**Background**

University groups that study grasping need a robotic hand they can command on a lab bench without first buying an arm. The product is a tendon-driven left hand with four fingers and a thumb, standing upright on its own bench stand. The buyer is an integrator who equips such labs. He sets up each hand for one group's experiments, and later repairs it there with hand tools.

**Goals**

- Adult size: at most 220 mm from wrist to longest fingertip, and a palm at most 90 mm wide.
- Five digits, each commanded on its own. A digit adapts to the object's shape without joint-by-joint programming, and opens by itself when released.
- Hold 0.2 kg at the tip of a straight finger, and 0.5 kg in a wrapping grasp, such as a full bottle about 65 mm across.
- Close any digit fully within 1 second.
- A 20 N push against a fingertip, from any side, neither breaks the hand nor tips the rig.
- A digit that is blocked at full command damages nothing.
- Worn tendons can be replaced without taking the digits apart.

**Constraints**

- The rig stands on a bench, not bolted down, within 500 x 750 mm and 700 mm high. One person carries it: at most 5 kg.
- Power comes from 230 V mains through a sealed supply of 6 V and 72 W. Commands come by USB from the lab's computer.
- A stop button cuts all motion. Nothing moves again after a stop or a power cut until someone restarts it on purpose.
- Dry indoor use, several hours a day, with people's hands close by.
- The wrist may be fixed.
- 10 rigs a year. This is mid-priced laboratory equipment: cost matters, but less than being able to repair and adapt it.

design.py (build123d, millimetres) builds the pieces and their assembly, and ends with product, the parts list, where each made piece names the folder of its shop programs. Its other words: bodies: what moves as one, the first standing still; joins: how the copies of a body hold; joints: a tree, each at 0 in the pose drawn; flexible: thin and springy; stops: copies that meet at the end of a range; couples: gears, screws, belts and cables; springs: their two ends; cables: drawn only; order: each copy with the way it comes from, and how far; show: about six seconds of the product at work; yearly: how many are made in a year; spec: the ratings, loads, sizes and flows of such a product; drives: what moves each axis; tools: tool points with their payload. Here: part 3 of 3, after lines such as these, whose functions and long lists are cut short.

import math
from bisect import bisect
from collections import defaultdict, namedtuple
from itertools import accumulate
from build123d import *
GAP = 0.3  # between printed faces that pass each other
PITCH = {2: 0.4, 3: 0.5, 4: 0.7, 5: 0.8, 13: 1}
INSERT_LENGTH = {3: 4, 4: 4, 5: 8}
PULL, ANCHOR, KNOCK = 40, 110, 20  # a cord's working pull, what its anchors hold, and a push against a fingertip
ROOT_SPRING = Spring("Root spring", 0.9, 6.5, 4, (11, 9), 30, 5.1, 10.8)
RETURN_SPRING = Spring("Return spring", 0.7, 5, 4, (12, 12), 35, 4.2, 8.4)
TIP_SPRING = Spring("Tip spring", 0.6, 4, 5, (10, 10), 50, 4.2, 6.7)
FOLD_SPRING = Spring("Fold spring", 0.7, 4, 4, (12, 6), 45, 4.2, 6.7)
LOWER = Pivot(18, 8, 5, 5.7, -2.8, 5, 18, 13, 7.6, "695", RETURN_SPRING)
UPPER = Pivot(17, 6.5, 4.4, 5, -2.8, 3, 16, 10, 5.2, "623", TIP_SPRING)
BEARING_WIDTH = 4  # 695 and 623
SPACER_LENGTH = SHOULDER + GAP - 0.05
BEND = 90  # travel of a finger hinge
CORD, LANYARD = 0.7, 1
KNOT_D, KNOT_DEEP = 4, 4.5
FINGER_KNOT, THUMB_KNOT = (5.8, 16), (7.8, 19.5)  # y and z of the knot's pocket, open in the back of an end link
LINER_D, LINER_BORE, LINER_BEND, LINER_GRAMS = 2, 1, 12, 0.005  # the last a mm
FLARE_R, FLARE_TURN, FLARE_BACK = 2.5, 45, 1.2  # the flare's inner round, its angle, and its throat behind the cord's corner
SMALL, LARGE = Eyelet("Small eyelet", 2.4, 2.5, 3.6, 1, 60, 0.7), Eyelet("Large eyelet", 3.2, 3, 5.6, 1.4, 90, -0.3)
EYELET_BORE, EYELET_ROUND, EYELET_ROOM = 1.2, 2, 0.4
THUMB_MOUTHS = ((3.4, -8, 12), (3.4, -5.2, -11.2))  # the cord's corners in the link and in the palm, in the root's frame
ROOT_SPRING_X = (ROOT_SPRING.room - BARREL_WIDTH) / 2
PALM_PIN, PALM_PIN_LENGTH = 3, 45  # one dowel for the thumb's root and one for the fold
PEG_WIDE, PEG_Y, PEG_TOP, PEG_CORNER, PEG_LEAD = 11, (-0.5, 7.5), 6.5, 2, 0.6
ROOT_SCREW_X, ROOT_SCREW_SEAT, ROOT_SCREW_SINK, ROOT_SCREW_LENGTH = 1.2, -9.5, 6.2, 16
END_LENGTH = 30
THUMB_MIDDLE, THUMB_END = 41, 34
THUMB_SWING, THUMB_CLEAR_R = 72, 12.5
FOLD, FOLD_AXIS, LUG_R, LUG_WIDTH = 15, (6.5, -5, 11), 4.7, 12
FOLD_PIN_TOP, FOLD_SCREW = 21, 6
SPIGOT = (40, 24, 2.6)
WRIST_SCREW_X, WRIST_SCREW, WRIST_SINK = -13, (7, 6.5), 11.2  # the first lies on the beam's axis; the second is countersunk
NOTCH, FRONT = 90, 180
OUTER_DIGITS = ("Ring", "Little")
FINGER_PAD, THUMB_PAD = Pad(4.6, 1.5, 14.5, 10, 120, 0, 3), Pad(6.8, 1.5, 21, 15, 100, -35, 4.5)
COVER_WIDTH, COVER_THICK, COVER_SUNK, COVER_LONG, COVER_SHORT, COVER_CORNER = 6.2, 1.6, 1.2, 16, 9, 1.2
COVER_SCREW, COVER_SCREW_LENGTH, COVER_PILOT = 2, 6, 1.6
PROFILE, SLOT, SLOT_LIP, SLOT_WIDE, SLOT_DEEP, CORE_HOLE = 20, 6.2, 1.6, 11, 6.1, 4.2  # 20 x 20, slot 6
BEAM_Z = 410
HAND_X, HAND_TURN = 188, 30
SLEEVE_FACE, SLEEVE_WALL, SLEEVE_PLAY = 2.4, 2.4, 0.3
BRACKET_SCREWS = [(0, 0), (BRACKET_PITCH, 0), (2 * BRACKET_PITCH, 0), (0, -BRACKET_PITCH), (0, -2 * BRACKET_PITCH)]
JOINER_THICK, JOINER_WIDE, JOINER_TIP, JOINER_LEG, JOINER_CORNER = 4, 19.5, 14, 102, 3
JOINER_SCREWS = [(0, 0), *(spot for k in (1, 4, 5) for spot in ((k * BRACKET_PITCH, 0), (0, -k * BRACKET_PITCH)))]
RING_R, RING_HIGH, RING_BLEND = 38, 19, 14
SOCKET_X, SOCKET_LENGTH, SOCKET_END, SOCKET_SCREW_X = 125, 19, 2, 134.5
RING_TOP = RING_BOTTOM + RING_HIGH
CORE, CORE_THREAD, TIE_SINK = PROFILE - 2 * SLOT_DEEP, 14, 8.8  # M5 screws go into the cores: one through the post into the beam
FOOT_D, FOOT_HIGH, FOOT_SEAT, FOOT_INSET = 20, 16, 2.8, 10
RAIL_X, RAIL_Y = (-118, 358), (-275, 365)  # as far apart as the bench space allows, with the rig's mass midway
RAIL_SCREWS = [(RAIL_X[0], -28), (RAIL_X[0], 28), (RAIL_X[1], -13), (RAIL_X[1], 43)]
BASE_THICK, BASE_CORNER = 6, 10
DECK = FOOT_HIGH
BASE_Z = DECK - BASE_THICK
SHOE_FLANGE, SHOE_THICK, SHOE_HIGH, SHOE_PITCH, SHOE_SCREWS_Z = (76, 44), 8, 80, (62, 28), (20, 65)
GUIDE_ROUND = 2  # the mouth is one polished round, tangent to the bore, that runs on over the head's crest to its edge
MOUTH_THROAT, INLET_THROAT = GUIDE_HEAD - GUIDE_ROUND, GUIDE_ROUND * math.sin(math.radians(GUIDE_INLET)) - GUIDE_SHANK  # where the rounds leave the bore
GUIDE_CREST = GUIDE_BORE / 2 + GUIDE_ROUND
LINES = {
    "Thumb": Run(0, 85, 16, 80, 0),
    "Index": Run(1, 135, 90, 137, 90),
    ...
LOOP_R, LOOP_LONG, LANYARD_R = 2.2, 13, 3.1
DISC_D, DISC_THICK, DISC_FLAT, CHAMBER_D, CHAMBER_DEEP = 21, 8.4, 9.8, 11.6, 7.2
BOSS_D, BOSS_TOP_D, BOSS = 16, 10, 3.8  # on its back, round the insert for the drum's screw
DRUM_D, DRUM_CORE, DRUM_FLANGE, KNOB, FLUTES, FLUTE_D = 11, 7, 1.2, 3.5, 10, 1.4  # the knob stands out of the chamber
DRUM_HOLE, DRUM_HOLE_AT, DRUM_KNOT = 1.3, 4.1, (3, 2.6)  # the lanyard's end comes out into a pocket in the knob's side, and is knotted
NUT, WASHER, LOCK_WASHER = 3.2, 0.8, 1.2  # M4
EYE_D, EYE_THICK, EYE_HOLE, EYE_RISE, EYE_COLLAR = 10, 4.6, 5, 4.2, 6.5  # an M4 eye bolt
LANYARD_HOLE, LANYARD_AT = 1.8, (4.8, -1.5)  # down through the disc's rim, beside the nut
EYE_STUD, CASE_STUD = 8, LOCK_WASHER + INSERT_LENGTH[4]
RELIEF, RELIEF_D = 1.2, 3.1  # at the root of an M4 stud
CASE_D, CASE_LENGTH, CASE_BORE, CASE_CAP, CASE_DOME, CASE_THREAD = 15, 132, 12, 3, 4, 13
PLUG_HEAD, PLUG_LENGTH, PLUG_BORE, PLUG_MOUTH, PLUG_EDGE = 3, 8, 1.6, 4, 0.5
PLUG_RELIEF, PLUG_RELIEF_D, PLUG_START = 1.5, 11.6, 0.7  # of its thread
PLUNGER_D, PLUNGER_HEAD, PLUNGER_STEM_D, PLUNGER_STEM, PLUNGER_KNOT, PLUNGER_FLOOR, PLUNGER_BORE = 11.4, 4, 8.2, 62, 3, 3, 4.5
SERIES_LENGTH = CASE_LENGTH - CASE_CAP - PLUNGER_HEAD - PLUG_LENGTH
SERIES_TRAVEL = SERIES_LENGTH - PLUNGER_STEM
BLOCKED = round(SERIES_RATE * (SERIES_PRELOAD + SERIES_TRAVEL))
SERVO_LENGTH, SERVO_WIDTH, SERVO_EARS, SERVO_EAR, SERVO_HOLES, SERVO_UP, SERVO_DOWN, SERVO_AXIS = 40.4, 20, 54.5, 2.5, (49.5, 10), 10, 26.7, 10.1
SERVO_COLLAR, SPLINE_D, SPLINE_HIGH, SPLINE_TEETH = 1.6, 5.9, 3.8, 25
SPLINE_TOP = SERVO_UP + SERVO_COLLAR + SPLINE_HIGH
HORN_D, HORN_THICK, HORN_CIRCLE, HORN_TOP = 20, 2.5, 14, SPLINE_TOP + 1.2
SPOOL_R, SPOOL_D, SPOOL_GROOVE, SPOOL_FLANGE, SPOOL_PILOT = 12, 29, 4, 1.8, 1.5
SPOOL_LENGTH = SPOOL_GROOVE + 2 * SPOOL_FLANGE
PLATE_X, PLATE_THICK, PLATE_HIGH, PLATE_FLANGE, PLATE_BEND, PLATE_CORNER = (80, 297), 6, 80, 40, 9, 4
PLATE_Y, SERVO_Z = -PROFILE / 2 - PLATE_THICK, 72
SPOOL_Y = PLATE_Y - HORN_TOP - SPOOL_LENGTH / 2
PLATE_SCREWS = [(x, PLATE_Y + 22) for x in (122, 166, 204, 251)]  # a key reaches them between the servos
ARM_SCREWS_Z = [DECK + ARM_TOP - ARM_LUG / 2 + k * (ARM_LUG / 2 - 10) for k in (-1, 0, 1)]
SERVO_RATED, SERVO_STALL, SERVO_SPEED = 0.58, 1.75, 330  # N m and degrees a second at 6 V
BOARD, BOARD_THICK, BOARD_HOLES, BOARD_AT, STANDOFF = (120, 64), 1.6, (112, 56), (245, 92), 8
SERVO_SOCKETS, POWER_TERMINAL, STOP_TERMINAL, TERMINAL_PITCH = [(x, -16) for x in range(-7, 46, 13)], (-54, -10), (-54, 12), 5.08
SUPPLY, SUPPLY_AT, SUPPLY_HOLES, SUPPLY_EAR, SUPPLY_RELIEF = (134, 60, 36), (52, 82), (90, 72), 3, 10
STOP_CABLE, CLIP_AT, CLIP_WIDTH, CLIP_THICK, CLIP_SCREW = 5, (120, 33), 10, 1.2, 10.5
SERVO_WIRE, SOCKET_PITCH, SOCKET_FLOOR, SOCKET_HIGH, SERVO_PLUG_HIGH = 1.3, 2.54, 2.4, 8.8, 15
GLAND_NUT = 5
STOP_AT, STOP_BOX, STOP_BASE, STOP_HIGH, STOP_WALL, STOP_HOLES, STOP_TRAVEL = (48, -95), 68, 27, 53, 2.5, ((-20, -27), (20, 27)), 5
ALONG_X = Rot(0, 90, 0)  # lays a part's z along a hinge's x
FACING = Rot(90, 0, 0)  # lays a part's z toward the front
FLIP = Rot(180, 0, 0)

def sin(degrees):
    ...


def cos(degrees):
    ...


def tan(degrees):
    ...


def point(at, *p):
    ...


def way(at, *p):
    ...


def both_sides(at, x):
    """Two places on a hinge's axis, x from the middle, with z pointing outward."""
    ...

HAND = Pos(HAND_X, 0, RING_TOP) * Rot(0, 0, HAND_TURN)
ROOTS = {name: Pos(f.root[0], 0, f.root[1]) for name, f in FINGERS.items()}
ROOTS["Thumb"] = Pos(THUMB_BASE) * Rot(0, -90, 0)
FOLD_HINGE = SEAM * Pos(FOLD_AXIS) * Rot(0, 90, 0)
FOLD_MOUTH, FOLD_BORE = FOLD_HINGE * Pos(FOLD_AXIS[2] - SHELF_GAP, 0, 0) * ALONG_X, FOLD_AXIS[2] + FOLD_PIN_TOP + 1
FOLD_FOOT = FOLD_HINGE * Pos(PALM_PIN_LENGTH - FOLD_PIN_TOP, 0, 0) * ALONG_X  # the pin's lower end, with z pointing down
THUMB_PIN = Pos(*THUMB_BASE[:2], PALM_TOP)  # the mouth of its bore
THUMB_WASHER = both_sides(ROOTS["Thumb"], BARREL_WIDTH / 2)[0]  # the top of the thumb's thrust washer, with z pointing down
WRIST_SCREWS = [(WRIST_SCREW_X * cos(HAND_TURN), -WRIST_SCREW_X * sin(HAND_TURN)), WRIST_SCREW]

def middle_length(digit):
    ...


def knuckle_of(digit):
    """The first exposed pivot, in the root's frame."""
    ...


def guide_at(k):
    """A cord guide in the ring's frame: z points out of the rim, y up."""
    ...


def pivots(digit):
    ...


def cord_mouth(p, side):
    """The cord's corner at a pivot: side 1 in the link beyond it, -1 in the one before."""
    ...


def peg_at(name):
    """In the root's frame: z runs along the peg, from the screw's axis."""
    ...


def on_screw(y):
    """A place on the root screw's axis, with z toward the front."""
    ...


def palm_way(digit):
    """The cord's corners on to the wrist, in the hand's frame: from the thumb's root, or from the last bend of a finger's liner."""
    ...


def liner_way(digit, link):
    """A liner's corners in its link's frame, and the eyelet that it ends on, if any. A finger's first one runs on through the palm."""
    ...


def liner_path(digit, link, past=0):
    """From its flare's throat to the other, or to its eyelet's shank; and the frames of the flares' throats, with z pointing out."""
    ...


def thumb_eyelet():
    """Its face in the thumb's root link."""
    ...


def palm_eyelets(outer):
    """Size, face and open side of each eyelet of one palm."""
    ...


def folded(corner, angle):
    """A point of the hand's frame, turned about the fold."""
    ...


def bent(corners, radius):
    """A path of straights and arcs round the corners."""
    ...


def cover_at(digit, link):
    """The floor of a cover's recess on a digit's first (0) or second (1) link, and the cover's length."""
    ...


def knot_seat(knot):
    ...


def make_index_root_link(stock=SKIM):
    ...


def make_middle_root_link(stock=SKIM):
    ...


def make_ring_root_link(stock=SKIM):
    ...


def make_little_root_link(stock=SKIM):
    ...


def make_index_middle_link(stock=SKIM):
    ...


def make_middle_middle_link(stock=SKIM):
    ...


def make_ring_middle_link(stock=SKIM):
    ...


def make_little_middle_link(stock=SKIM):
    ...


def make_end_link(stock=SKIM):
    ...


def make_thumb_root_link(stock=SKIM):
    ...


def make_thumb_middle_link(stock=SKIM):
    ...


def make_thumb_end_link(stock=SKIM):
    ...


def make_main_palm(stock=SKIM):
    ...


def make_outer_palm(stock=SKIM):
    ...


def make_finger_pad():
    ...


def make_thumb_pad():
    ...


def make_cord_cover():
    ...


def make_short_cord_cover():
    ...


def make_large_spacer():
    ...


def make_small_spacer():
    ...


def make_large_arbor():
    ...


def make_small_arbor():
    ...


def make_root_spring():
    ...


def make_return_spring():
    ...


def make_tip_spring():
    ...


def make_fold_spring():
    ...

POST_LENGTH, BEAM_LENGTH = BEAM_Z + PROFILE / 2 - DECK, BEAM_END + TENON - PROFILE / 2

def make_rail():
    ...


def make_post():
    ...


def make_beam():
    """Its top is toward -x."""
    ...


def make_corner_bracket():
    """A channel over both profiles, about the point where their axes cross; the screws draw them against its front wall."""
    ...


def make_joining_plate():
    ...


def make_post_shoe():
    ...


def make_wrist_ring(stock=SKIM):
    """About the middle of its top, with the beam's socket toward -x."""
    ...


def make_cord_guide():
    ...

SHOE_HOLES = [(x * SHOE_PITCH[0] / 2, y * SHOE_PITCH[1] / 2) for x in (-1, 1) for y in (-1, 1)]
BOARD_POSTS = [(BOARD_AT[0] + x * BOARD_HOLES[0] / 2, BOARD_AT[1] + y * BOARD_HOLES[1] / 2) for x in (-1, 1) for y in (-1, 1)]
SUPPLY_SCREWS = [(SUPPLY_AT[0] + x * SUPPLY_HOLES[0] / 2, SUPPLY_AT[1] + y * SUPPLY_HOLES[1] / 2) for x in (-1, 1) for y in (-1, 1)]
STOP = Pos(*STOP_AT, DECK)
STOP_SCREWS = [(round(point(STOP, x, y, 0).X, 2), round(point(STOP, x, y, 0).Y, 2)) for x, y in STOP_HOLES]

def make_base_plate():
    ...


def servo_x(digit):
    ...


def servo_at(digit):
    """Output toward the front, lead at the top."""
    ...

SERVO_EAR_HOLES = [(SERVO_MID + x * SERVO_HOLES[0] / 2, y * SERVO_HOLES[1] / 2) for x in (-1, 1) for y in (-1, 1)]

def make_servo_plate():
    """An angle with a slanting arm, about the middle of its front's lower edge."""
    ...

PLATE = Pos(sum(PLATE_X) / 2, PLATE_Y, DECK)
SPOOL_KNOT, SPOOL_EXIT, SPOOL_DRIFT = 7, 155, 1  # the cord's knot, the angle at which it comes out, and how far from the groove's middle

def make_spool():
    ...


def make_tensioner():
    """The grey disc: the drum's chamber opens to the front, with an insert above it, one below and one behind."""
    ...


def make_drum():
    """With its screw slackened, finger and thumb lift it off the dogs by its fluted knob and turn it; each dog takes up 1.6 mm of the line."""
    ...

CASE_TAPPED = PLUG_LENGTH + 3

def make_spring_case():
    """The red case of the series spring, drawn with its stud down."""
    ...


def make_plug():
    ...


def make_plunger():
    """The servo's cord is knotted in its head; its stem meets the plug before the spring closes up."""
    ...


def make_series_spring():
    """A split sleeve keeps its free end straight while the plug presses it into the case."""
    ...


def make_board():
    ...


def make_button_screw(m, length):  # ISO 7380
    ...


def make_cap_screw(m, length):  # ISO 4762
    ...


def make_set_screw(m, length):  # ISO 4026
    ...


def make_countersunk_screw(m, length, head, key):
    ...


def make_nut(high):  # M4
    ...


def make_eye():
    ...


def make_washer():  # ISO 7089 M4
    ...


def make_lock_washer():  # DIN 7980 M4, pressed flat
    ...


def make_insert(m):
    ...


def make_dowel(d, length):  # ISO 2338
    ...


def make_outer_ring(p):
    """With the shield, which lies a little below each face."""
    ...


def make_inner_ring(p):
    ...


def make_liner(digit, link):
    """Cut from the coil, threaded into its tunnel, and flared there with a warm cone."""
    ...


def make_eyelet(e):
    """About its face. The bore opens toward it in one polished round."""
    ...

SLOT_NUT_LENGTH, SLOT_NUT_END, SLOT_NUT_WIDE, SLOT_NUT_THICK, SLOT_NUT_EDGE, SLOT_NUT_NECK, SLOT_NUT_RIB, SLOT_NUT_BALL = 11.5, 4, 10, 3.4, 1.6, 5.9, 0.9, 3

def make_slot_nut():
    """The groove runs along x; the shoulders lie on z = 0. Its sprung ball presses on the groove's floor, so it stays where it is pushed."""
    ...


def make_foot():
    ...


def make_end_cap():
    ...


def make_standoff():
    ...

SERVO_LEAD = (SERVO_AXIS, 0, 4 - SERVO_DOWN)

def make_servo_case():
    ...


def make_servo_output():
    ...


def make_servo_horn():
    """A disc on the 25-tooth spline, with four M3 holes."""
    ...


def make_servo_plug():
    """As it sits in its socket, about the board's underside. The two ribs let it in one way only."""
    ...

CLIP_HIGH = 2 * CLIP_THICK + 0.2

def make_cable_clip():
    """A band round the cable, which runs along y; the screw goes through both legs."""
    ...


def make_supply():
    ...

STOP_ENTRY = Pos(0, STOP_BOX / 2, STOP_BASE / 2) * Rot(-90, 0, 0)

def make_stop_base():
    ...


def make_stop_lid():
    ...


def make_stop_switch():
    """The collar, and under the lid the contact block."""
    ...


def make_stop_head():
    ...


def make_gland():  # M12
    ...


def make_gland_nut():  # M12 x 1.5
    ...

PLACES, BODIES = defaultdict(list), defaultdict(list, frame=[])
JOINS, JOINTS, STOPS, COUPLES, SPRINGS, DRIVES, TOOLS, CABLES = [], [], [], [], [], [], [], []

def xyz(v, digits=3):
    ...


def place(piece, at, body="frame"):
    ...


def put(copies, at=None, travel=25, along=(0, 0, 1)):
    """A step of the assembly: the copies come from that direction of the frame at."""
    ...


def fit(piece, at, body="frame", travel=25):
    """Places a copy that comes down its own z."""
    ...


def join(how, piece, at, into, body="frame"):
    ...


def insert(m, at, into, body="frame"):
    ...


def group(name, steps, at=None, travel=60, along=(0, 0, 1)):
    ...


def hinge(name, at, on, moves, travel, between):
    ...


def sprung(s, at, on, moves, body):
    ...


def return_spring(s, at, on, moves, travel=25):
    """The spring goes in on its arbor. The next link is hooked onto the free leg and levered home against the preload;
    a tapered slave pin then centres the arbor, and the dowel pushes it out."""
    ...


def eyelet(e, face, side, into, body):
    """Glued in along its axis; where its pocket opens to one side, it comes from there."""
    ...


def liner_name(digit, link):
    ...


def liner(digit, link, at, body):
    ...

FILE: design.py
def pivot(name, p, at, near, far):
    """Joins two links, each given as (copy, body), by a dowel in two ball bearings.
    The inner rings are pressed on its ends and the outer rings stand on shoulders, so no fit in nylon has to hold along the axis.
    A stepped punch sets the dowel's depth, against a sleeve under the tongue."""
    hinge(name, at, near[1], far[1], BEND, [far[0], near[0]])
    dowel = place(f"Dowel {p.pin}x{p.length}", at * Pos(-p.length / 2, 0, 0) * ALONG_X, near[1])
    steps = [*return_spring(p.spring, at, near[1], far[1]), put(far[0], at, 30), put(dowel, at, 30, (-1, 0, 0))]
    JOINS.append([dowel, near[0], "press"])
    for seat in both_sides(at, p.width / 2 - BEARING_WIDTH):
        steps.append(fit("Large spacer" if p.pin == LOWER.pin else "Small spacer", seat * Pos(0, 0, -SPACER_LENGTH), near[1], 12))
        outer, inner = place(f"Bearing {p.race} outer ring", seat, far[1]), place(f"Bearing {p.race} inner ring", seat, near[1])
        JOINS.extend([[outer, far[0], "press"], [inner, dowel, "press"]])
        steps.append(put([outer, inner], seat, 12))
    return steps


def cover(digit, link, at, body):
    floor, length = cover_at(digit, link)
    return [fit("Cord cover" if length == COVER_LONG else "Short cord cover", at * floor, body, 10), fit("Cover screw", at * floor * Pos(0, 0, COVER_THICK), body, 12)]


def frames(digit):
    """A digit's root and its two pivots, in the product's frame."""
    root = HAND * ROOTS[digit]
    first = root * knuckle_of(digit)
    return root, first, first * Pos(0, 0, middle_length(digit))


def links(digit):
    """The bodies of a digit's three links. A finger's first is fast to its palm."""
    first = "thumb root link" if digit == "Thumb" else "outer palm" if digit in OUTER_DIGITS else "frame"
    return [first, *(f"{digit.lower()} {link} link" for link in ("middle", "end"))]


def build_digit(digit):
    """The root link's copy, and the steps that build the digit aside."""
    thumb, low = digit == "Thumb", digit.lower()
    (root, first, second), bodies, (p1, p2) = frames(digit), links(digit), pivots(digit)
    copies = [place(f"{digit} root link", root, bodies[0]), place(f"{digit} middle link", first, bodies[1]), place("Thumb end link" if thumb else "End link", second, bodies[2])]
    pair = list(zip(copies, bodies))
    pad = place("Thumb pad" if thumb else "Finger pad", second, bodies[2])
    JOINS.append([pad, copies[2], "glue"])
    TOOLS.append({"on": copies[2], "at": xyz(point(second, 0, -4, (THUMB_END if thumb else END_LENGTH) - 6)), "payload_kg": 0.2})
    return copies[0], [put(copies[0]), *pivot(f"{low} lower pivot", p1, first, *pair[:2]), liner(digit, 1, first, bodies[1]), *pivot(f"{low} upper pivot", p2, second, *pair[1:]),
                       *cover(digit, 1, first, bodies[1]), put(pad, second * Rot(0, 0, (THUMB_PAD if thumb else FINGER_PAD).turn) * FACING, 12)]


def mount_thumb(palm):
    root, body, (link, built) = frames("Thumb")[0], links("Thumb")[0], build_digit("Thumb")
    hinge("thumb root", root, "frame", body, THUMB_SWING, [link, palm])
    built += [eyelet(SMALL, root * thumb_eyelet(), FRONT, link, body), liner("Thumb", 0, root, body), *cover("Thumb", 0, root, body),
              put(sprung(ROOT_SPRING, root * Pos(ROOT_SPRING_X, 0, 0), "frame", body, body), root, 20, (-1, 0, 0))]
    washer, pin = place("Small spacer", HAND * THUMB_WASHER), place(f"Dowel {PALM_PIN}x{PALM_PIN_LENGTH}", HAND * THUMB_PIN * Pos(0, 0, -PALM_PIN_LENGTH - GAP))
    return [{"put": [washer], "path": [xyz(way(root, 1, 0, 0) * 2), xyz(way(root, 0, 0, 1) * 30)]}, *group("thumb", built, root, 40), put(pin, HAND, 70)]


def mount_finger(name, palm):
    """The finger goes onto its peg; then the liner is threaded from the knuckle down into the palm."""
    root, body, (_, built) = frames(name)[0], links(name)[0], build_digit(name)
    return [insert(3, root * on_screw(PEG_Y[0]), palm, body), *group(name.lower(), built, root * peg_at(name), 25),
            fit(f"Button screw M3x{ROOT_SCREW_LENGTH}", root * on_screw(ROOT_SCREW_SEAT), body), liner(name, 0, root, body), *cover(name, 0, root, body)]


def build_hand():
    main, outer = place("Main palm", HAND), place("Outer palm", HAND, "outer palm")
    fold = HAND * FOLD_HINGE
    hinge("palm fold", fold, "frame", "outer palm", FOLD, [outer, main])
    COUPLES.append({"follows": "palm fold", "drive": "little pull", "ratio": FOLD / stroke("Little"), "cable": True})
    pin, screw = place(f"Dowel {PALM_PIN}x{PALM_PIN_LENGTH}", HAND * FOLD_FOOT * FLIP), HAND * FOLD_FOOT * Pos(0, 0, FOLD_SCREW)
    washer = place("Small spacer", HAND * FOLD_MOUTH)  # the fold's thrust washer
    TOOLS.append({"on": main, "at": xyz(point(HAND, 0, -35, 85)), "payload_kg": 0.5})
    return [put(main), *(insert(5, HAND * Pos(x, y, -SPIGOT[2]) * FLIP, main) for x, y in WRIST_SCREWS), insert(4, screw, main),
            *(eyelet(e, HAND * face, side, main, "frame") for e, face, side in palm_eyelets(outer=False)),
            *mount_thumb(main), *mount_finger("Index", main), *mount_finger("Middle", main),
            {"put": [washer], "path": [xyz(way(fold, -1, 0, 0) * 2), xyz(way(fold, 0, 0, 1) * 40)]}, *return_spring(FOLD_SPRING, fold, "frame", "outer palm", 60),
            *group("outer palm", [put(outer), *(eyelet(e, HAND * face, side, outer, "outer palm") for e, face, side in palm_eyelets(outer=True)), *mount_finger("Ring", outer), *mount_finger("Little", outer)], fold, 60), put(pin, fold, 60, (1, 0, 0)), fit(f"Set screw M4x{FOLD_SCREW}", screw)]


def slot_nut(face, travel):
    return put(place("Slot nut", face * Pos(0, 0, -SLOT_LIP)), face, travel, (1, 0, 0))


def slot_screw(face, travel):
    """A slot nut, slid along its groove (x), and the screw that comes later; face is on the profile, z outward."""
    return slot_nut(face, travel), fit("Button screw M4x8", face * Pos(0, 0, SLEEVE_FACE), travel=15)


def with_washer(screw, at, travel=25):
    return [fit("Washer", at, travel=travel), fit(screw, at * Pos(0, 0, WASHER), travel=travel)]

def build_stand():
    steps = [put(place("Base plate", Pos(0, 0, BASE_Z)))]
    for k, x in enumerate(RAIL_X):
        feet, screws = [Pos(x, y, DECK) for y in (RAIL_Y[0] + FOOT_INSET, RAIL_Y[1] - FOOT_INSET)], [Pos(x, y, DECK) for at, y in RAIL_SCREWS if at == x]
        nuts = [slot_nut(at * FLIP * Rot(0, 0, -90), RAIL_Y[1] - at.position.Y + PROFILE) for at in (feet[0], *screws, feet[1])]
        back = Pos(x, RAIL_Y[1], DECK + PROFILE / 2) * FACING
        rail = place("Rail", back)
        caps = [join("press", "End cap", end, rail) for end in (back * FLIP, back * Pos(0, 0, RAIL_Y[1] - RAIL_Y[0]))]
        steps += group(f"rail {k + 1}", [put(rail), *nuts, *caps], Location(), 30)
        steps += [step for at in screws for step in with_washer("Button screw M4x12", at * FLIP * Pos(0, 0, BASE_THICK))]
        for under in feet:
            steps += [put(place("Rubber foot", under), under * FLIP), fit("Button screw M4x8", under * FLIP * Pos(0, 0, FOOT_SEAT))]
    front = Pos(0, -PROFILE / 2, 0) * FACING
    shoe = [slot_screw(Pos(0, 0, DECK + z) * front * Rot(0, 0, 90), BEAM_Z) for z in SHOE_SCREWS_Z]
    post = [slot_screw(Pos(x, 0, BEAM_Z + z) * front * Rot(0, 0, 90), 80) for x, z in BRACKET_SCREWS[::-1] if not x]
    beam = [slot_screw(Pos(x, 0, BEAM_Z + z) * front, BEAM_LENGTH + 10) for x, z in BRACKET_SCREWS if x]
    rear = {(x, z): Pos(x, PROFILE / 2, BEAM_Z + z) * FACING * FLIP for x, z in sorted(JOINER_SCREWS)}
    post_nuts = [slot_nut(at * Rot(0, 0, -90), JOINER_LEG + PROFILE) for (x, _), at in rear.items() if not x]
    beam_nuts = [slot_nut(at, BEAM_LENGTH + 10) for (x, _), at in rear.items() if x]
    socket_nut, socket_screw = slot_screw(Pos(SOCKET_SCREW_X, 0, BEAM_Z - PROFILE / 2) * FLIP, 50)
    upright = Pos(0, 0, DECK)
    steps += [fit("Post", upright), fit("Cap screw M5x16", Pos(0, 0, BASE_Z) * FLIP), *(nut for nut, _ in shoe), fit("Post shoe", upright, travel=BEAM_Z),
              *(step for x, y in SHOE_HOLES for step in with_washer("Cap screw M4x14", Pos(x, y, DECK + SHOE_THICK), SHOE_HIGH)), *(screw for _, screw in shoe),
              *(slot_nut(Pos(0, 0, z) * front * Rot(0, 0, 90), BEAM_Z - z + PROFILE) for z in ARM_SCREWS_Z), *(nut for nut, _ in post), *post_nuts, fit("Corner bracket", Pos(0, 0, BEAM_Z), travel=80), *(screw for _, screw in post)]
    level = Pos(PROFILE / 2, 0, BEAM_Z) * ALONG_X
    steps += [*group("beam", [put(place("Beam", level)), *(nut for nut, _ in beam), *beam_nuts, socket_nut], level, 80),
              fit("Cap screw M5x25", Pos(-CORE / 2, 0, BEAM_Z) * Rot(0, -90, 0), travel=40), *(screw for _, screw in beam)]
    # The tie is drawn to 4 N m first. The joining plate then goes on dry faces, and its screws are drawn to 2 N m
    steps += [put(place("Joining plate", rear[0, 0] * Pos(0, 0, JOINER_THICK) * FLIP), rear[0, 0]),
              *(step for at in rear.values() for step in with_washer("Button screw M4x10", at * Pos(0, 0, JOINER_THICK)))]
    top = Pos(HAND_X, 0, RING_TOP)
    wrist = [put(ring := place("Wrist ring", top)), *(join("glue", "Cord guide", top * guide_at(line.guide), ring) for line in LINES.values())]
    screws = [fit(screw, HAND * Pos(x, y, -RING_HIGH) * FLIP, travel=40) for screw, (x, y) in zip(("Cap screw M5x25", "Countersunk screw M5x25"), WRIST_SCREWS)]
    return [*steps, *group("wrist", wrist, top, 70, (1, 0, 0)), socket_screw, *group("hand", build_hand(), top, 30), *screws]


def build_electrics():
    steps = [put(place("Servo plate", PLATE), PLATE, 140, (0, -1, 0)), *(fit("Button screw M4x12", Pos(x, y, DECK + PLATE_THICK)) for x, y in PLATE_SCREWS)]
    steps += [step for z in ARM_SCREWS_Z for step in with_washer("Button screw M4x12", Pos(0, PLATE_Y, z) * FACING)]
    steps += [fit("Standoff", Pos(x, y, DECK)) for x, y in BOARD_POSTS]
    steps += [fit("Controller board", BOARD_PLACE), *(fit("Button screw M3x6", Pos(x, y, DECK + STANDOFF + BOARD_THICK)) for x, y in BOARD_POSTS)]
    steps += [fit("Power supply", Pos(*SUPPLY_AT, DECK)), *(fit("Button screw M4x8", Pos(x, y, DECK + SUPPLY_EAR), travel=60) for x, y in SUPPLY_SCREWS)]
    box = [put(place("Stop box", STOP)), fit("Cable gland", STOP * STOP_ENTRY), fit("Gland nut", STOP * STOP_ENTRY * FLIP * Pos(0, 0, STOP_WALL), travel=12)]
    steps += [*group("stop box", box, STOP, 70, (0, -1, 0)), *(fit("Button screw M4x8", Pos(x, y, DECK + STOP_WALL), travel=40) for x, y in STOP_SCREWS)]
    clip = Pos(*CLIP_AT, DECK) * Rot(0, 0, 90)
    steps += [fit("Cable clip", clip), *with_washer("Button screw M4x8", clip * Pos(CLIP_SCREW, 0, CLIP_HIGH)), *(fit("Servo plug", BOARD_PLACE * Pos(x, y, 0)) for x, y in SERVO_SOCKETS)]
    top = [place("Stop lid", STOP), place("Stop switch", STOP), place("Stop head", STOP, "stop head")]
    JOINTS.append({"name": "stop button", "type": "slide", "on": "frame", "moves": "stop head", "at": xyz(point(STOP, 0, 0, STOP_HIGH)), "axis": [0, 0, -1], "range": [0, STOP_TRAVEL], "holds_by": [top[2], top[1]]})
    return [*steps, put(top, STOP, 50)]


BOARD_PLACE = Pos(*BOARD_AT, DECK + STANDOFF)


def spool_tangent(digit, start):
    """Where a line from start meets its spool."""
    dx, dz = start.X - servo_x(digit), start.Z - SERVO_Z
    angle = math.degrees(math.atan2(dz, dx) + math.acos(SPOOL_R / math.hypot(dx, dz)))
    return Vector(servo_x(digit) + SPOOL_R * cos(angle), SPOOL_Y, SERVO_Z + SPOOL_R * sin(angle))


def over_round(throat, toward):
    """Frames along a cord on a guide's round, each with z along it: from the throat to where it runs off straight toward a point."""
    p, radius = point(throat.inverse(), *toward), GUIDE_ROUND + CORD / 2
    aside = math.hypot(p.X, p.Y) - GUIDE_CREST
    turn = math.degrees(math.atan2(aside, p.Z) + math.asin(radius / math.hypot(aside, p.Z)))
    centre = throat * Rot(0, 0, math.degrees(math.atan2(p.Y, p.X))) * Pos(GUIDE_CREST, 0, 0)
    return [centre * Rot(0, angle, 0) * Pos(-radius, 0, 0) for angle in (0, turn / 2, turn)]


def guide_wraps(digit):
    """A cord's wraps on its guide: at the inlet, toward the wrist, and at the mouth, toward the spool."""
    guide = Pos(HAND_X, 0, RING_TOP) * guide_at(LINES[digit].guide)
    return over_round(guide * Pos(0, 0, INLET_THROAT) * FLIP, point(HAND, *palm_way(digit)[-1])), over_round(guide * Pos(0, 0, MOUTH_THROAT), spool_tangent(digit, guide.position))


def line_frame(digit):
    """A line's frame: origin where the cord leaves its guide, z up along it. And where it meets its spool."""
    start = guide_wraps(digit)[1][-1].position
    end = spool_tangent(digit, start)
    up = (start - end).normalized()
    return Plane(start, x_dir=Vector(0, 1, 0).cross(up), z_dir=up).location * Rot(0, 0, LINES[digit].turn), end


def take_up(mouth_before, mouth_beyond, travel):
    """The cord that a hinge gives up over its travel."""
    return (Vector(mouth_beyond) - Vector(mouth_before)).length - (point(Rot(travel, 0, 0), *mouth_beyond) - Vector(mouth_before)).length


def stroke(digit):
    root = take_up(*THUMB_MOUTHS[::-1], THUMB_SWING) if digit == "Thumb" else 0
    outer, main = palm_way("Little")[1:3]
    fold = (outer - main).length - (folded(outer, FOLD) - main).length if digit == "Little" else 0
    return round(root + fold + sum(take_up(cord_mouth(p, -1), cord_mouth(p, 1), BEND) for p in pivots(digit)))


def spool_turn(digit):
    return math.floor(math.degrees(stroke(digit) / SPOOL_R))


def build_drive(digit):
    """Servo, spool, and the tensioner that hangs in the line between spool and hand."""
    low, at = digit.lower(), servo_at(digit)
    spool, body, slider = f"{low} spool", f"{low} tensioner", f"{low} plunger"
    servo = [place("Servo case", at), place("Servo output", at, spool)]
    steps = [put(servo, at, 50), *(fit("Button screw M4x8", at * Pos(x, y, SERVO_EAR)) for x, y in SERVO_EAR_HOLES),
             fit("Servo horn", at, spool), fit("Button screw M3x5", at * Pos(0, 0, HORN_TOP), spool), fit("Spool", at * Pos(0, 0, HORN_TOP), spool),
             *(fit("Button screw M3x10", at * Pos(0, y * HORN_CIRCLE / 2, HORN_TOP + SPOOL_LENGTH), spool) for y in (-1, 1))]
    line, _ = line_frame(digit)
    centre = line * Pos(0, 0, -LINES[digit].drop)
    above, below, face = centre * Pos(0, 0, DISC_FLAT), centre * FLIP * Pos(0, 0, DISC_FLAT), centre * FACING * Pos(0, 0, DISC_THICK / 2)
    case = below * Pos(0, 0, LOCK_WASHER)
    seat = case * Pos(0, 0, CASE_CAP + PLUNGER_HEAD)
    disc = place("Tensioner", centre, body)
    built = [put(disc), insert(4, above, disc, body), insert(4, below, disc, body), insert(4, face * FLIP * Pos(0, 0, DISC_THICK + BOSS), disc, body),
             fit("Drum", face * Pos(0, 0, -CHAMBER_DEEP), body), fit("Button screw M4x16", face * Pos(0, 0, KNOB), body),
             fit("Nut", above, body), fit("Eye", above * Pos(0, 0, EYE_STUD - INSERT_LENGTH[4]), body), fit("Lock washer", below, body)]
    shell, plunger, spring, plug = place("Spring case", case, body), place("Plunger", seat, slider), place("Series spring", seat, body), place("Plug", case * Pos(0, 0, CASE_LENGTH), body)
    built += [put(copy, case, CASE_LENGTH + 5) for copy in (shell, plunger, spring, plug)]
    # The servo turns 270 degrees. What is beyond this range goes into the series spring, the cord's stretch and the stand's give
    JOINTS.append({"name": spool, "type": "hinge", "on": "frame", "moves": spool, "at": xyz(at.position), "axis": [0, -1, 0], "range": [0, spool_turn(digit)]})
    JOINTS.append({"name": f"{low} pull", "type": "slide", "on": "frame", "moves": body, "at": xyz(centre.position), "axis": xyz(way(line, 0, 0, -1), 6), "range": [0, stroke(digit)], "slack": True})
    JOINTS.append({"name": f"{low} give", "type": "slide", "on": body, "moves": slider, "at": xyz(seat.position), "axis": xyz(way(seat, 0, 0, 1), 6), "range": [0, SERIES_TRAVEL]})
    STOPS.extend({"joint": f"{low} give", "at": end, "between": [plunger, other]} for end, other in ((0, shell), (SERIES_TRAVEL, plug)))
    SPRINGS.append({"copy": spring, "from": [slider, xyz(seat.position)], "to": [body, xyz(point(seat, 0, 0, SERIES_LENGTH))]})
    DRIVES.append({"joint": spool, "by": servo, "rated": SERVO_RATED, "peak": SERVO_STALL, "speed": SERVO_SPEED, "brake": False})
    COUPLES.append({"follows": f"{low} pull", "drive": spool, "ratio": math.radians(SPOOL_R), "cable": True})
    for joint, travel in [("root", THUMB_SWING)] * (digit == "Thumb") + [("lower pivot", BEND), ("upper pivot", BEND)]:
        COUPLES.append({"follows": f"{low} {joint}", "drive": f"{low} pull", "ratio": travel / stroke(digit), "cable": True})
    return [*steps, *group(body, built, centre, 30, (0, 0, -1))]


ORDER = [*build_stand(), *build_electrics(), *(step for digit in LINES for step in build_drive(digit))]


# ---- Cords and wires
# Cords and wires go in last, the cords on a threading wire; the order lists none of them
def via(body, at, p, heading):
    return [body, xyz(point(at, *p)), xyz(way(at, *heading))]


def along(body, at, edges):
    """Points at the ends of a path's straights and arcs."""
    return [via(body, at, e @ t, e % t) for e in edges for t in ([0] if e is edges[0] else []) + ([0.5, 1] if e.geom_type == GeomType.CIRCLE else [1])]


def cable(d, finish, through):
    CABLES.append({"d": d, "finish": finish, "through": through})


def round_corners(corners):
    """Two points at each (body, corner, radius) but the first and the last, where the cord meets and leaves its round."""
    through = []
    for (_, a, _), (body, b, radius), (_, c, _) in zip(corners, corners[1:], corners[2:]):
        into, out = (b - a).normalized(), (c - b).normalized()
        reach = max(1, radius * tan(into.get_angle(out) / 2))
        through += [[body, xyz(b - into * reach), xyz(into)], [body, xyz(b + out * reach), xyz(out)]]
    return through


def string_digit(digit):
    (root, first, second), bodies, down = frames(digit), links(digit), (0, 0, -1)
    line, tangent = line_frame(digit)
    loop, drop, body, plunger = LINES[digit].loop, LINES[digit].drop, f"{digit.lower()} tensioner", f"{digit.lower()} plunger"
    knot, mouth = knot_seat(THUMB_KNOT if digit == "Thumb" else FINGER_KNOT), cord_mouth(pivots(digit)[1], 1)
    inlet, outlet = guide_wraps(digit)
    sharp = EYELET_ROUND + CORD / 2
    corners = [(bodies[2], point(second, *knot), sharp), (bodies[2], point(second, *mouth), sharp)]
    for link, at in ((1, first), (0, root)):
        lined = liner_way(digit, link)[0]
        corners += [(bodies[link], point(at, *corner), LINER_BEND if 0 < k < len(lined) - 1 else sharp) for k, corner in enumerate(lined)]
    corners += [("frame", point(HAND, *corner), sharp) for corner in palm_way(digit)[0 if digit == "Thumb" else 2:]]
    corners += [("frame", inlet[-1].position, sharp)]
    # The cord: from its knot in the end link, across the hinges, through the palm and over the guide, to a loop
    cable(CORD, "#cfd65a plastic", [
        via(bodies[2], second, knot, Vector(mouth) - knot), *round_corners(corners),
        *(via("frame", at, (0, 0, 0), down) for at in (inlet[-1], inlet[0])), *(via("frame", at, (0, 0, 0), (0, 0, 1)) for at in outlet),
        via(body, line, (0, -LOOP_R, LOOP_R - loop), down), via(body, line, (0, 0, -loop), (0, 1, 0)), via(body, line, (0, LOOP_R, LOOP_R - loop), (0, 0, 1)), via(body, line, (0, CORD, LOOP_LONG - loop), (0, 0, 1))])
    # The lanyard: tied through the eye, up through the loop, back through the eye, and down through the disc's rim onto the drum
    eye, top, wound = DISC_FLAT + EYE_STUD - INSERT_LENGTH[4] + EYE_RISE - drop, (CORD + LANYARD) / 2 - loop, (DRUM_CORE + LANYARD) / 2
    cheek, drum = (EYE_THICK + LANYARD) / 2, line * Pos(0, (CHAMBER_DEEP - DISC_THICK) / 2, -drop)
    cable(LANYARD, "#ecebee plastic", [
        via(body, line, (-1.4, -cheek, eye + EYE_HOLE), down), via(body, line, (-1.4, 0, eye + 1.45), (0, 1, 0)), via(body, line, (-1.4, cheek, eye + EYE_HOLE), (0, 0, 1)),
        via(body, line, (-LANYARD_R, 0, top - LANYARD_R), (0, 0, 1)), via(body, line, (0, 0, top), (1, 0, 0)), via(body, line, (LANYARD_R, 0, top - LANYARD_R), down),
        via(body, line, (1, cheek + 0.4, eye + EYE_HOLE), down), via(body, line, (1, cheek + 0.4, eye + 2), down), via(body, line, (1, 0, eye), (0, -1, 0)), via(body, line, (2, -cheek - 0.4, eye - 2), (1, 0, -2)),
        via(body, line, (*LANYARD_AT, DISC_FLAT + 1 - drop), down), via(body, line, (*LANYARD_AT, 2 - drop), down),
        *(via(body, drum * Rot(0, a, 0), (0, 0, wound), (1, 0, 0)) for a in (135, 180, 225)), via(body, drum, (-DRUM_HOLE_AT, DRUM_FLANGE - CHAMBER_DEEP / 2, 0), (0, -1, 0)), via(body, drum, (-DRUM_HOLE_AT, -CHAMBER_DEEP / 2, 0), (0, -1, 0))])
    # The servo's cord: from its knot in the plunger, once round the spool, to the hole behind which it is knotted
    knot, spool = CORD / 2 - drop - DISC_FLAT - LOCK_WASHER - CASE_CAP - PLUNGER_KNOT, servo_at(digit) * Pos(0, 0, HORN_TOP + SPOOL_LENGTH / 2)
    cable(CORD, "#cfd65a plastic", [
        via(plunger, line, (KNOT_D / 2 - CORD / 2, 0, knot), (-1, 0, 0)), via(plunger, line, (0, 0, knot - 1.5), down), via(body, line, (0, 0, knot - CASE_LENGTH), down),
        ["frame", xyz(tangent), xyz(way(line, *down))],
        *(via("frame" if a < 450 else f"{digit.lower()} spool", spool * Rot(0, 0, a), (SPOOL_R, 0, -SPOOL_DRIFT * min((a - 90) / 360, 1)), (0, 1, 0)) for a in (*range(150, 391, 60), 440, 450, 510))])


def wire_up():
    here = Location()
    for (x, y), digit in zip(SERVO_SOCKETS, LINES):
        for k, colour in enumerate(("#5a3a22 plastic", "red plastic", "orange plastic"), -1):  # return, 6 V, pulse
            lead = point(servo_at(digit), *SERVO_LEAD) + Vector(k * SERVO_WIRE, 0, 0)
            plug = point(BOARD_PLACE, x + k * SOCKET_PITCH, y, SERVO_PLUG_HIGH - 4 + SERVO_WIRE / 2)
            cable(SERVO_WIRE, colour, along("frame", here, bent([lead, lead + Vector(0, 0, 16), lead + Vector(0, 24, 16), plug + Vector(0, 0, 30), plug], 7)))
    outlet, gland = Vector(SUPPLY_AT[0] + SUPPLY[0] / 2 + SUPPLY_RELIEF, SUPPLY_AT[1], DECK + SUPPLY[2] / 2), STOP * STOP_ENTRY
    sheath = point(BOARD_PLACE, STOP_TERMINAL[0] - 22, STOP_TERMINAL[1], BOARD_THICK + 4)
    lane, low, entry = CLIP_AT[1], DECK + CLIP_THICK + STOP_CABLE / 2, point(gland, 0, 0, -9)
    run = [entry, (entry.X, lane, entry.Z), (CLIP_AT[0] - 25, lane, low), (sheath.X - 22, lane, low), (sheath.X - 22, sheath.Y - 25, low), (sheath.X - 22, sheath.Y, sheath.Z), sheath]
    cable(STOP_CABLE, "grey plastic", along("frame", here, bent(run, 3 * STOP_CABLE)))
    for side, colour in ((1, "red plastic"), (-1, "black plastic")):
        offset = Vector(0, side * TERMINAL_PITCH / 2, BOARD_THICK + 4)
        cable(2.8, colour, [via("frame", here, outlet + Vector(0, side * 1.5, 0), (1, 0, 0)), via("frame", BOARD_PLACE, Vector(POWER_TERMINAL) + offset, (1, 0, 0))])
        cable(1.5, colour, [via("frame", here, sheath + Vector(0, side * 0.8, 0), (1, 0, 0)), via("frame", BOARD_PLACE, Vector(STOP_TERMINAL) + offset, (1, 0, 0))])
        cable(1.5, colour, [via("frame", gland, (side * 0.8, 0, -9), (0, 0, -1)), via("frame", STOP, (side * 3, 15, STOP_HIGH - 27), (0, -1, 1))])


for name in LINES:
    string_digit(name)
wire_up()


def copies(piece, shape):
    return [at * shape for at in PLACES[piece]]


if __name__ == "__main__":
    assembly = Compound(children=[
        *copies("Main palm", make_main_palm()),  # Main palm
        *copies("Outer palm", make_outer_palm()),  # Outer palm
        *copies("Thumb root link", make_thumb_root_link()),  # Thumb root link
        *copies("Thumb middle link", make_thumb_middle_link()),  # Thumb middle link
        *copies("Thumb end link", make_thumb_end_link()),  # Thumb end link
        *copies("Index root link", make_index_root_link()),  # Index root link
        *copies("Index middle link", make_index_middle_link()),  # Index middle link
        *copies("End link", make_end_link()),  # End link
        *copies("Middle root link", make_middle_root_link()),  # Middle root link
        *copies("Middle middle link", make_middle_middle_link()),  # Middle middle link
        *copies("Little root link", make_little_root_link()),  # Little root link
        *copies("Little middle link", make_little_middle_link()),  # Little middle link
        *copies("Ring root link", make_ring_root_link()),  # Ring root link
        *copies("Ring middle link", make_ring_middle_link()),  # Ring middle link
        *copies("Finger pad", make_finger_pad()),  # Finger pad
        *copies("Thumb pad", make_thumb_pad()),  # Thumb pad
        *copies("Cord cover", make_cord_cover()),  # Cord cover
        *copies("Short cord cover", make_short_cord_cover()),  # Short cord cover
        *copies("Large spacer", make_large_spacer()),  # Large spacer
        *copies("Small spacer", make_small_spacer()),  # Small spacer
        *copies("Large arbor", make_large_arbor()),  # Large arbor
        *copies("Small arbor", make_small_arbor()),  # Small arbor
        *copies("Root spring", make_root_spring()),  # Root spring
        *copies("Return spring", make_return_spring()),  # Return spring
        *copies("Tip spring", make_tip_spring()),  # Tip spring
        *copies("Fold spring", make_fold_spring()),  # Fold spring
        *copies("Wrist ring", make_wrist_ring()),  # Wrist ring
        *copies("Cord guide", make_cord_guide()),  # Cord guide
        *copies("Beam", make_beam()),  # Beam
        *copies("Post", make_post()),  # Post
        *copies("Rail", make_rail()),  # Rail
        *copies("Corner bracket", make_corner_bracket()),  # Corner bracket
        *copies("Joining plate", make_joining_plate()),  # Joining plate
        *copies("Post shoe", make_post_shoe()),  # Post shoe
        *copies("Base plate", make_base_plate()),  # Base plate
        *copies("Servo plate", make_servo_plate()),  # Servo plate
        *copies("Spool", make_spool()),  # Spool
        *copies("Tensioner", make_tensioner()),  # Tensioner
        *copies("Drum", make_drum()),  # Drum
        *copies("Eye", make_eye()),  # Eye
        *copies("Spring case", make_spring_case()),  # Spring case
        *copies("Plug", make_plug()),  # Plug
        *copies("Plunger", make_plunger()),  # Plunger
        *copies("Series spring", make_series_spring()),  # Series spring
        *copies("Controller board", make_board()),  # Controller board
        *copies("Bearing 695 outer ring", make_outer_ring(LOWER)),  # Bearing 695 outer ring
        *copies("Bearing 695 inner ring", make_inner_ring(LOWER)),  # Bearing 695 inner ring
        *copies("Bearing 623 outer ring", make_outer_ring(UPPER)),  # Bearing 623 outer ring
        *copies("Bearing 623 inner ring", make_inner_ring(UPPER)),  # Bearing 623 inner ring
        *copies("Dowel 3x45", make_dowel(3, 45)),  # Dowel 3x45
        *copies("Dowel 5x22", make_dowel(5, 22)),  # Dowel 5x22
        *copies("Dowel 5x18", make_dowel(5, 18)),  # Dowel 5x18
        *copies("Dowel 3x16", make_dowel(3, 16)),  # Dowel 3x16
        *copies("Button screw M4x8", make_button_screw(4, 8)),  # Button screw M4x8
        *copies("Button screw M3x6", make_button_screw(3, 6)),  # Button screw M3x6
        *copies("Button screw M4x10", make_button_screw(4, 10)),  # Button screw M4x10
        *copies("Button screw M4x12", make_button_screw(4, 12)),  # Button screw M4x12
        *copies("Button screw M4x16", make_button_screw(4, 16)),  # Button screw M4x16
        *copies("Button screw M3x5", make_button_screw(3, 5)),  # Button screw M3x5
        *copies("Button screw M3x10", make_button_screw(3, 10)),  # Button screw M3x10
        *copies("Button screw M3x16", make_button_screw(3, 16)),  # Button screw M3x16
        *copies("Cap screw M5x16", make_cap_screw(5, 16)),  # Cap screw M5x16
        *copies("Cap screw M4x14", make_cap_screw(4, 14)),  # Cap screw M4x14
        *copies("Cap screw M5x25", make_cap_screw(5, 25)),  # Cap screw M5x25
        *copies("Countersunk screw M5x25", make_countersunk_screw(5, 25, WRIST_SINK, 3)),  # Countersunk screw M5x25
        *copies("Set screw M4x6", make_set_screw(4, 6)),  # Set screw M4x6
        *copies("Insert M3", make_insert(3)),  # Insert M3
        *copies("Insert M4", make_insert(4)),  # Insert M4
        *copies("Insert M5", make_insert(5)),  # Insert M5
        *copies("Nut", make_nut(NUT)),  # Nut
        *copies("Washer", make_washer()),  # Washer
        *copies("Lock washer", make_lock_washer()),  # Lock washer
        *copies("Cover screw", make_countersunk_screw(COVER_SCREW, COVER_SCREW_LENGTH, 2 * COVER_SCREW, 1.3)),  # Cover screw
        *copies("Slot nut", make_slot_nut()),  # Slot nut
        *copies("Small eyelet", make_eyelet(SMALL)),  # Small eyelet
        *copies("Large eyelet", make_eyelet(LARGE)),  # Large eyelet
        *copies("Thumb root liner", make_liner("Thumb", 0)),  # Thumb root liner
        *copies("Thumb middle liner", make_liner("Thumb", 1)),  # Thumb middle liner
        *copies("Index root liner", make_liner("Index", 0)),  # Index root liner
        *copies("Index middle liner", make_liner("Index", 1)),  # Index middle liner
        *copies("Middle root liner", make_liner("Middle", 0)),  # Middle root liner
        *copies("Middle middle liner", make_liner("Middle", 1)),  # Middle middle liner
        *copies("Ring root liner", make_liner("Ring", 0)),  # Ring root liner
        *copies("Ring middle liner", make_liner("Ring", 1)),  # Ring middle liner
        *copies("Little root liner", make_liner("Little", 0)),  # Little root liner
        *copies("Little middle liner", make_liner("Little", 1)),  # Little middle liner
        *copies("Rubber foot", make_foot()),  # Rubber foot
        *copies("End cap", make_end_cap()),  # End cap
        *copies("Standoff", make_standoff()),  # Standoff
        *copies("Servo case", make_servo_case()),  # Servo case
        *copies("Servo output", make_servo_output()),  # Servo output
        *copies("Servo horn", make_servo_horn()),  # Servo horn
        *copies("Power supply", make_supply()),  # Power supply
        *copies("Stop box", make_stop_base()),  # Stop box
        *copies("Stop lid", make_stop_lid()),  # Stop lid
        *copies("Stop switch", make_stop_switch()),  # Stop switch
        *copies("Stop head", make_stop_head()),  # Stop head
        *copies("Cable clip", make_cable_clip()),  # Cable clip
        *copies("Servo plug", make_servo_plug()),  # Servo plug
        *copies("Cable gland", make_gland()),  # Cable gland
        *copies("Gland nut", make_gland_nut()),  # Gland nut
    ])


def made(folder, material, finish, **more):
    return {"folder": folder, "material": material, "finish": finish, **more}


def thread(male, d, start, end, pitch=None):
    return {"male": male, "d": d, "pitch": pitch or PITCH[d], "from": xyz(start), "to": xyz(end)}


def liner_length(digit, link):
    edges, throats = liner_path(digit, link)
    return round(sum(e.length for e in edges) + len(throats) * FLARE_R * math.radians(FLARE_TURN))


def grip(thumb, index, middle, ring, little):
    """Each spool's angle, from how far each digit is closed."""
    return {f"{digit.lower()} spool": round(part * spool_turn(digit), 1) for digit, part in zip(("Thumb", "Index", "Middle", "Ring", "Little"), (thumb, index, middle, ring, little))}


BONE, STEEL = "#f4f1e6 plastic", "stainless steel 303"
SERVO = "hobby servo standard 60 g, digital, 270 deg, 2 N m"
STATION = "emergency stop station 68 x 68, 40 mm head, 1 NC, M12 entry"
product = {
    "name": "Tendon-driven hand on its bench stand",
    "yearly": 10,
    "pieces": {
        **{name: made(name.lower().replace(" ", "_"), "PA12", BONE) for name in PLACES if name.endswith((" link", " palm"))},
        "Finger pad": made("finger_pad", "rubber NR", "#e6df7a rubber"),
        "Thumb pad": made("thumb_pad", "rubber NR", "#e6df7a rubber"),
        "Cord cover": made("cord_cover", "PETG", "#9fa3e0 plastic"),
        "Short cord cover": made("short_cord_cover", "PETG", "#9fa3e0 plastic"),
        **{name: made(name.lower().replace(" ", "_"), "acetal (POM)", "white plastic") for name in ("Large spacer", "Small spacer", "Large arbor", "Small arbor")},
        **{s.name: made(s.name.lower().replace(" ", "_"), "spring steel", "steel", flexible=True) for s in (ROOT_SPRING, RETURN_SPRING, TIP_SPRING, FOLD_SPRING)},
        "Wrist ring": made("wrist_ring", "PA12", "#a4a3a9 plastic"),
        "Cord guide": made("cord_guide", STEEL, "stainless steel"),
        "Beam": made("beam", "aluminium 6063-T6", "#141416 anodised aluminium"),
        "Post": made("post", "aluminium 6063-T6", "#141416 anodised aluminium"),
        "Rail": made("rail", "aluminium 6063-T6", "#141416 anodised aluminium"),
        "Corner bracket": made("corner_bracket", "PA12", "#77767b plastic"),
        "Joining plate": made("joining_plate", "structural steel S355", "zinc steel"),
        "Post shoe": made("post_shoe", "PETG", "#77767b plastic"),
        "Base plate": made("base_plate", "aluminium 5052-H32", "aluminium"),
        "Servo plate": made("servo_plate", "aluminium 5052-H32", "aluminium"),
        "Spool": made("spool", "PA12", BONE),
        "Tensioner": made("tensioner", "PA12", "#77767b plastic"),
        "Drum": made("drum", "PA12", "black plastic"),
        "Spring case": made("spring_case", "aluminium 6061-T6", "#b8121f anodised aluminium", threads=[thread(True, 4, (0, 0, -RELIEF), (0, 0, -CASE_STUD)), thread(False, CASE_THREAD, (0, 0, CASE_LENGTH), (0, 0, CASE_LENGTH - CASE_TAPPED))]),
        "Plug": made("plug", "aluminium 6061-T6", "aluminium", threads=[thread(True, CASE_THREAD, (0, 0, -PLUG_RELIEF), (0, 0, -PLUG_LENGTH))]),
        "Plunger": made("plunger", "PA12", BONE),
        "Series spring": made("series_spring", "spring steel", "steel"),

        "Controller board": made("controller_board", "FR4", "green"),
        **{name: {"bought": "BEARING " + name.split()[1]} for name in PLACES if name.startswith("Bearing")},
        **{name: {"bought": f"{standard} {name.split()[-1]}", "finish": "stainless steel"} for kind, standard in (("Dowel", "ISO2338"), ("Button screw", "ISO7380"), ("Cap screw", "ISO4762"), ("Countersunk screw", "ISO10642"), ("Set screw", "ISO4026")) for name in PLACES if name.startswith(kind)},
        "Cap screw M5x25": {"bought": "ISO4762 M5x25 A4-80", "finish": "stainless steel"},
        **{f"Insert M{m}": {"bought": f"INSERT M{m}x{length}"} for m, length in INSERT_LENGTH.items()},
        "Nut": {"bought": "ISO4032 M4", "finish": "blackened steel"},
        "Eye": {"bought": f"eye bolt M4 x {EYE_STUD}, eye {EYE_D} x {EYE_HOLE}, stainless", "material": "stainless steel 304", "finish": "stainless steel", "grams": 2.6, "threads": [thread(True, 4, (0, 0, 0), (0, 0, -EYE_STUD))]},
        "Washer": {"bought": "ISO7089 M4", "finish": "stainless steel"},
        "Lock washer": {"bought": "spring lock washer M4, DIN 7980, square section, 4.1 x 7 x 1.2", "material": "spring steel", "finish": "blackened steel", "grams": 0.19},
        "Cover screw": {"bought": "countersunk thread-forming screw for plastics 2 x 6", "material": "mild steel", "finish": "zinc steel", "grams": 0.17, "threads": [thread(True, COVER_SCREW, (0, 0, -1), (0, 0, -COVER_SCREW_LENGTH), -0.9)]},
        "Slot nut": {"bought": "T-slot nut for profile 20, slot 6, M4, with sprung ball, steel", "material": "mild steel", "finish": "zinc steel", "grams": 2.9, "threads": [thread(False, 4, (0, 0, SLOT_NUT_RIB), (0, 0, -SLOT_NUT_THICK))]},
        **{e.name: {"bought": f"flanged thread guide eyelet, polished alumina, bore {EYELET_BORE}, shank {e.shank} x {e.long}, flange {e.flange}", "material": "ceramic", "finish": "white plastic", "grams": grams} for e, grams in ((SMALL, 0.06), (LARGE, 0.17))},
        **{liner_name(digit, link): {"bought": f"PTFE tube {LINER_BORE} x {LINER_D}, cut {liner_length(digit, link)} long", "material": "PTFE", "finish": "white plastic", "grams": round(LINER_GRAMS * liner_length(digit, link), 2), "flexible": True}
           for digit in LINES for link in (0, 1)},
        "Rubber foot": {"bought": "rubber foot 20 x 16, screw hole M4, 9 kg", "material": "rubber", "finish": "black rubber", "grams": 4.5},
        "End cap": {"bought": "end cap for profile 20 x 20, slot 6, black", "material": "pa6", "finish": "black plastic", "grams": 1.4},
        "Standoff": {"bought": "male-female hexagon standoff M3 x 8 + 6, 5.5 across flats, brass", "material": "brass", "finish": "brass", "grams": 1.8, "threads": [thread(True, 3, (0, 0, -0.75), (0, 0, -6)), thread(False, 3, (0, 0, STANDOFF), (0, 0, STANDOFF - 6))]},
        "Servo case": {"bought": SERVO, "material": "pa6, glass-filled", "finish": "black plastic", "grams": 58.8},
        "Servo output": {"bought": SERVO, "material": "brass", "finish": "brass", "grams": 1.2, "threads": [thread(False, 3, (0, 0, SPLINE_TOP), (0, 0, SPLINE_TOP - SPLINE_HIGH - 1))]},
        "Servo horn": {"bought": "aluminium disc horn 20 mm for a 25-tooth servo spline, 4 x M3", "material": "aluminium", "finish": "aluminium", "grams": 2,
                       "threads": [thread(False, 3, (0, y * HORN_CIRCLE / 2, HORN_TOP), (0, y * HORN_CIRCLE / 2, HORN_TOP - HORN_THICK)) for y in (-1, 1)]},
        "Power supply": {"bought": "sealed power supply 230 V to 6 V 12 A 72 W, fused, double insulated, with mains inlet socket IEC C8", "material": "pc", "finish": "black plastic", "grams": 380},
        "Stop box": {"bought": STATION, "material": "abs", "finish": "grey plastic", "grams": 45},
        "Stop lid": {"bought": STATION, "material": "abs", "finish": "yellow plastic", "grams": 40},
        "Stop switch": {"bought": STATION, "material": "pa6", "finish": "black plastic", "grams": 29},
        "Stop head": {"bought": STATION, "material": "pa6", "finish": "red plastic", "grams": 14},
        "Cable clip": {"bought": "nylon P-clip 5 mm, 10 wide, M4, black", "material": "pa6", "finish": "black plastic", "grams": 0.6, "flexible": True},
        "Servo plug": {"bought": "crimp plug, 3 poles at 2.54 mm, keyed, 3 A", "material": "pa6", "finish": "white plastic", "grams": 0.5},  # crimped on in place of the servo's own
        "Cable gland": {"bought": "GLAND M12"},
        "Gland nut": {"bought": "nylon locknut M12 x 1.5, 17 across flats", "material": "pa6", "finish": "grey plastic", "grams": 0.8, "threads": [thread(False, 12, (0, 0, 0), (0, 0, GLAND_NUT), 1.5)]},
    },
    "bodies": dict(BODIES),
    "joins": JOINS,
    "joints": JOINTS,
    "stops": STOPS,
    "couples": COUPLES,
    "springs": SPRINGS,
    "drives": DRIVES,
    "tools": TOOLS,
    # Rails: the sealed supply gives 6 V, 12 A to terminal J1 by the red and black wires.
    #   Servo rail, 6 V, 11.5 A with all five stalled: through fuse F1 and relay K1, then a 2.5 A fuse for each of the sockets J3 to J7 and its three-core lead.
    #   Logic rail, 5 V, 50 mA: through its own fuse F3, ahead of the relay, regulator U1 feeds the Arduino Nano, which takes its commands by USB; diode D4 keeps the USB's 5 V off the rails.
    # Stop button: its closed contact, behind fuse F2, feeds K1's coil by the grey cable at J2; pressing it cuts all five servos and leaves the logic alive.
    #   K1 holds itself, so after a stop or a power cut nothing moves until start button SW1 is pressed. The Nano can drop it by Q1 (A5), and reads its state on A6.
    # Sensors: each servo's own potentiometer, and a shunt in each servo's return, read on A0 to A4. There are no brakes and no wires in the hand.
    #   By the shunts the Nano holds each pull to the servo's steady 48 N
    "cables": CABLES,
    "order": ORDER,
    "show": [
        {"move": grip(0.5, 0.65, 0.7, 0.7, 0.7), "seconds": 1.0},
        {"move": grip(0, 0, 0, 0, 0), "seconds": 0.8},
        {"move": grip(0, 0.2, 0.45, 0.7, 1), "seconds": 0.8},
        {"move": grip(0.5, 1, 1, 1, 1), "seconds": 0.9},
        {"move": grip(0, 0, 0, 0, 0), "seconds": 1.0},
        {"move": grip(1, 0, 0, 0, 0), "seconds": 0.9},
        {"move": grip(0, 0, 0, 0, 0), "seconds": 0.8},
    ],
    "spec": {
        "grams": 4100, "volts": 6, "watts": 72,
        "work": [{"drive": "middle spool", "by": "motor", "out": "middle pull", "travel": stroke("Middle"), "newtons": PULL, "rated": 1000 * SERVO_RATED}],
        "loads": [
            {"on": "Wrist ring-1", "newtons": len(LINES) * PULL, "way": [0, 0, -1], "at": xyz(point(Pos(HAND_X, 0, RING_TOP) * guide_at(LINES["Middle"].guide), 0, 0, 0))},
            {"on": "Wrist ring-1", "newtons": len(LINES) * BLOCKED, "way": [0, 0, -1], "at": xyz(point(Pos(HAND_X, 0, RING_TOP) * guide_at(LINES["Middle"].guide), 0, 0, 0))},  # every digit blocked wide open
            {"on": "Eye-1", "newtons": ANCHOR, "way": xyz(way(line_frame("Thumb")[0], 0, 0, 1))},
            {"on": "End link-2", "newtons": KNOCK, "way": xyz(way(HAND, 0, 1, 0)), "at": xyz(point(frames("Middle")[2], 0, -FINGER_PAD.seat, FINGER_PAD.at))},
        ],
    },
}
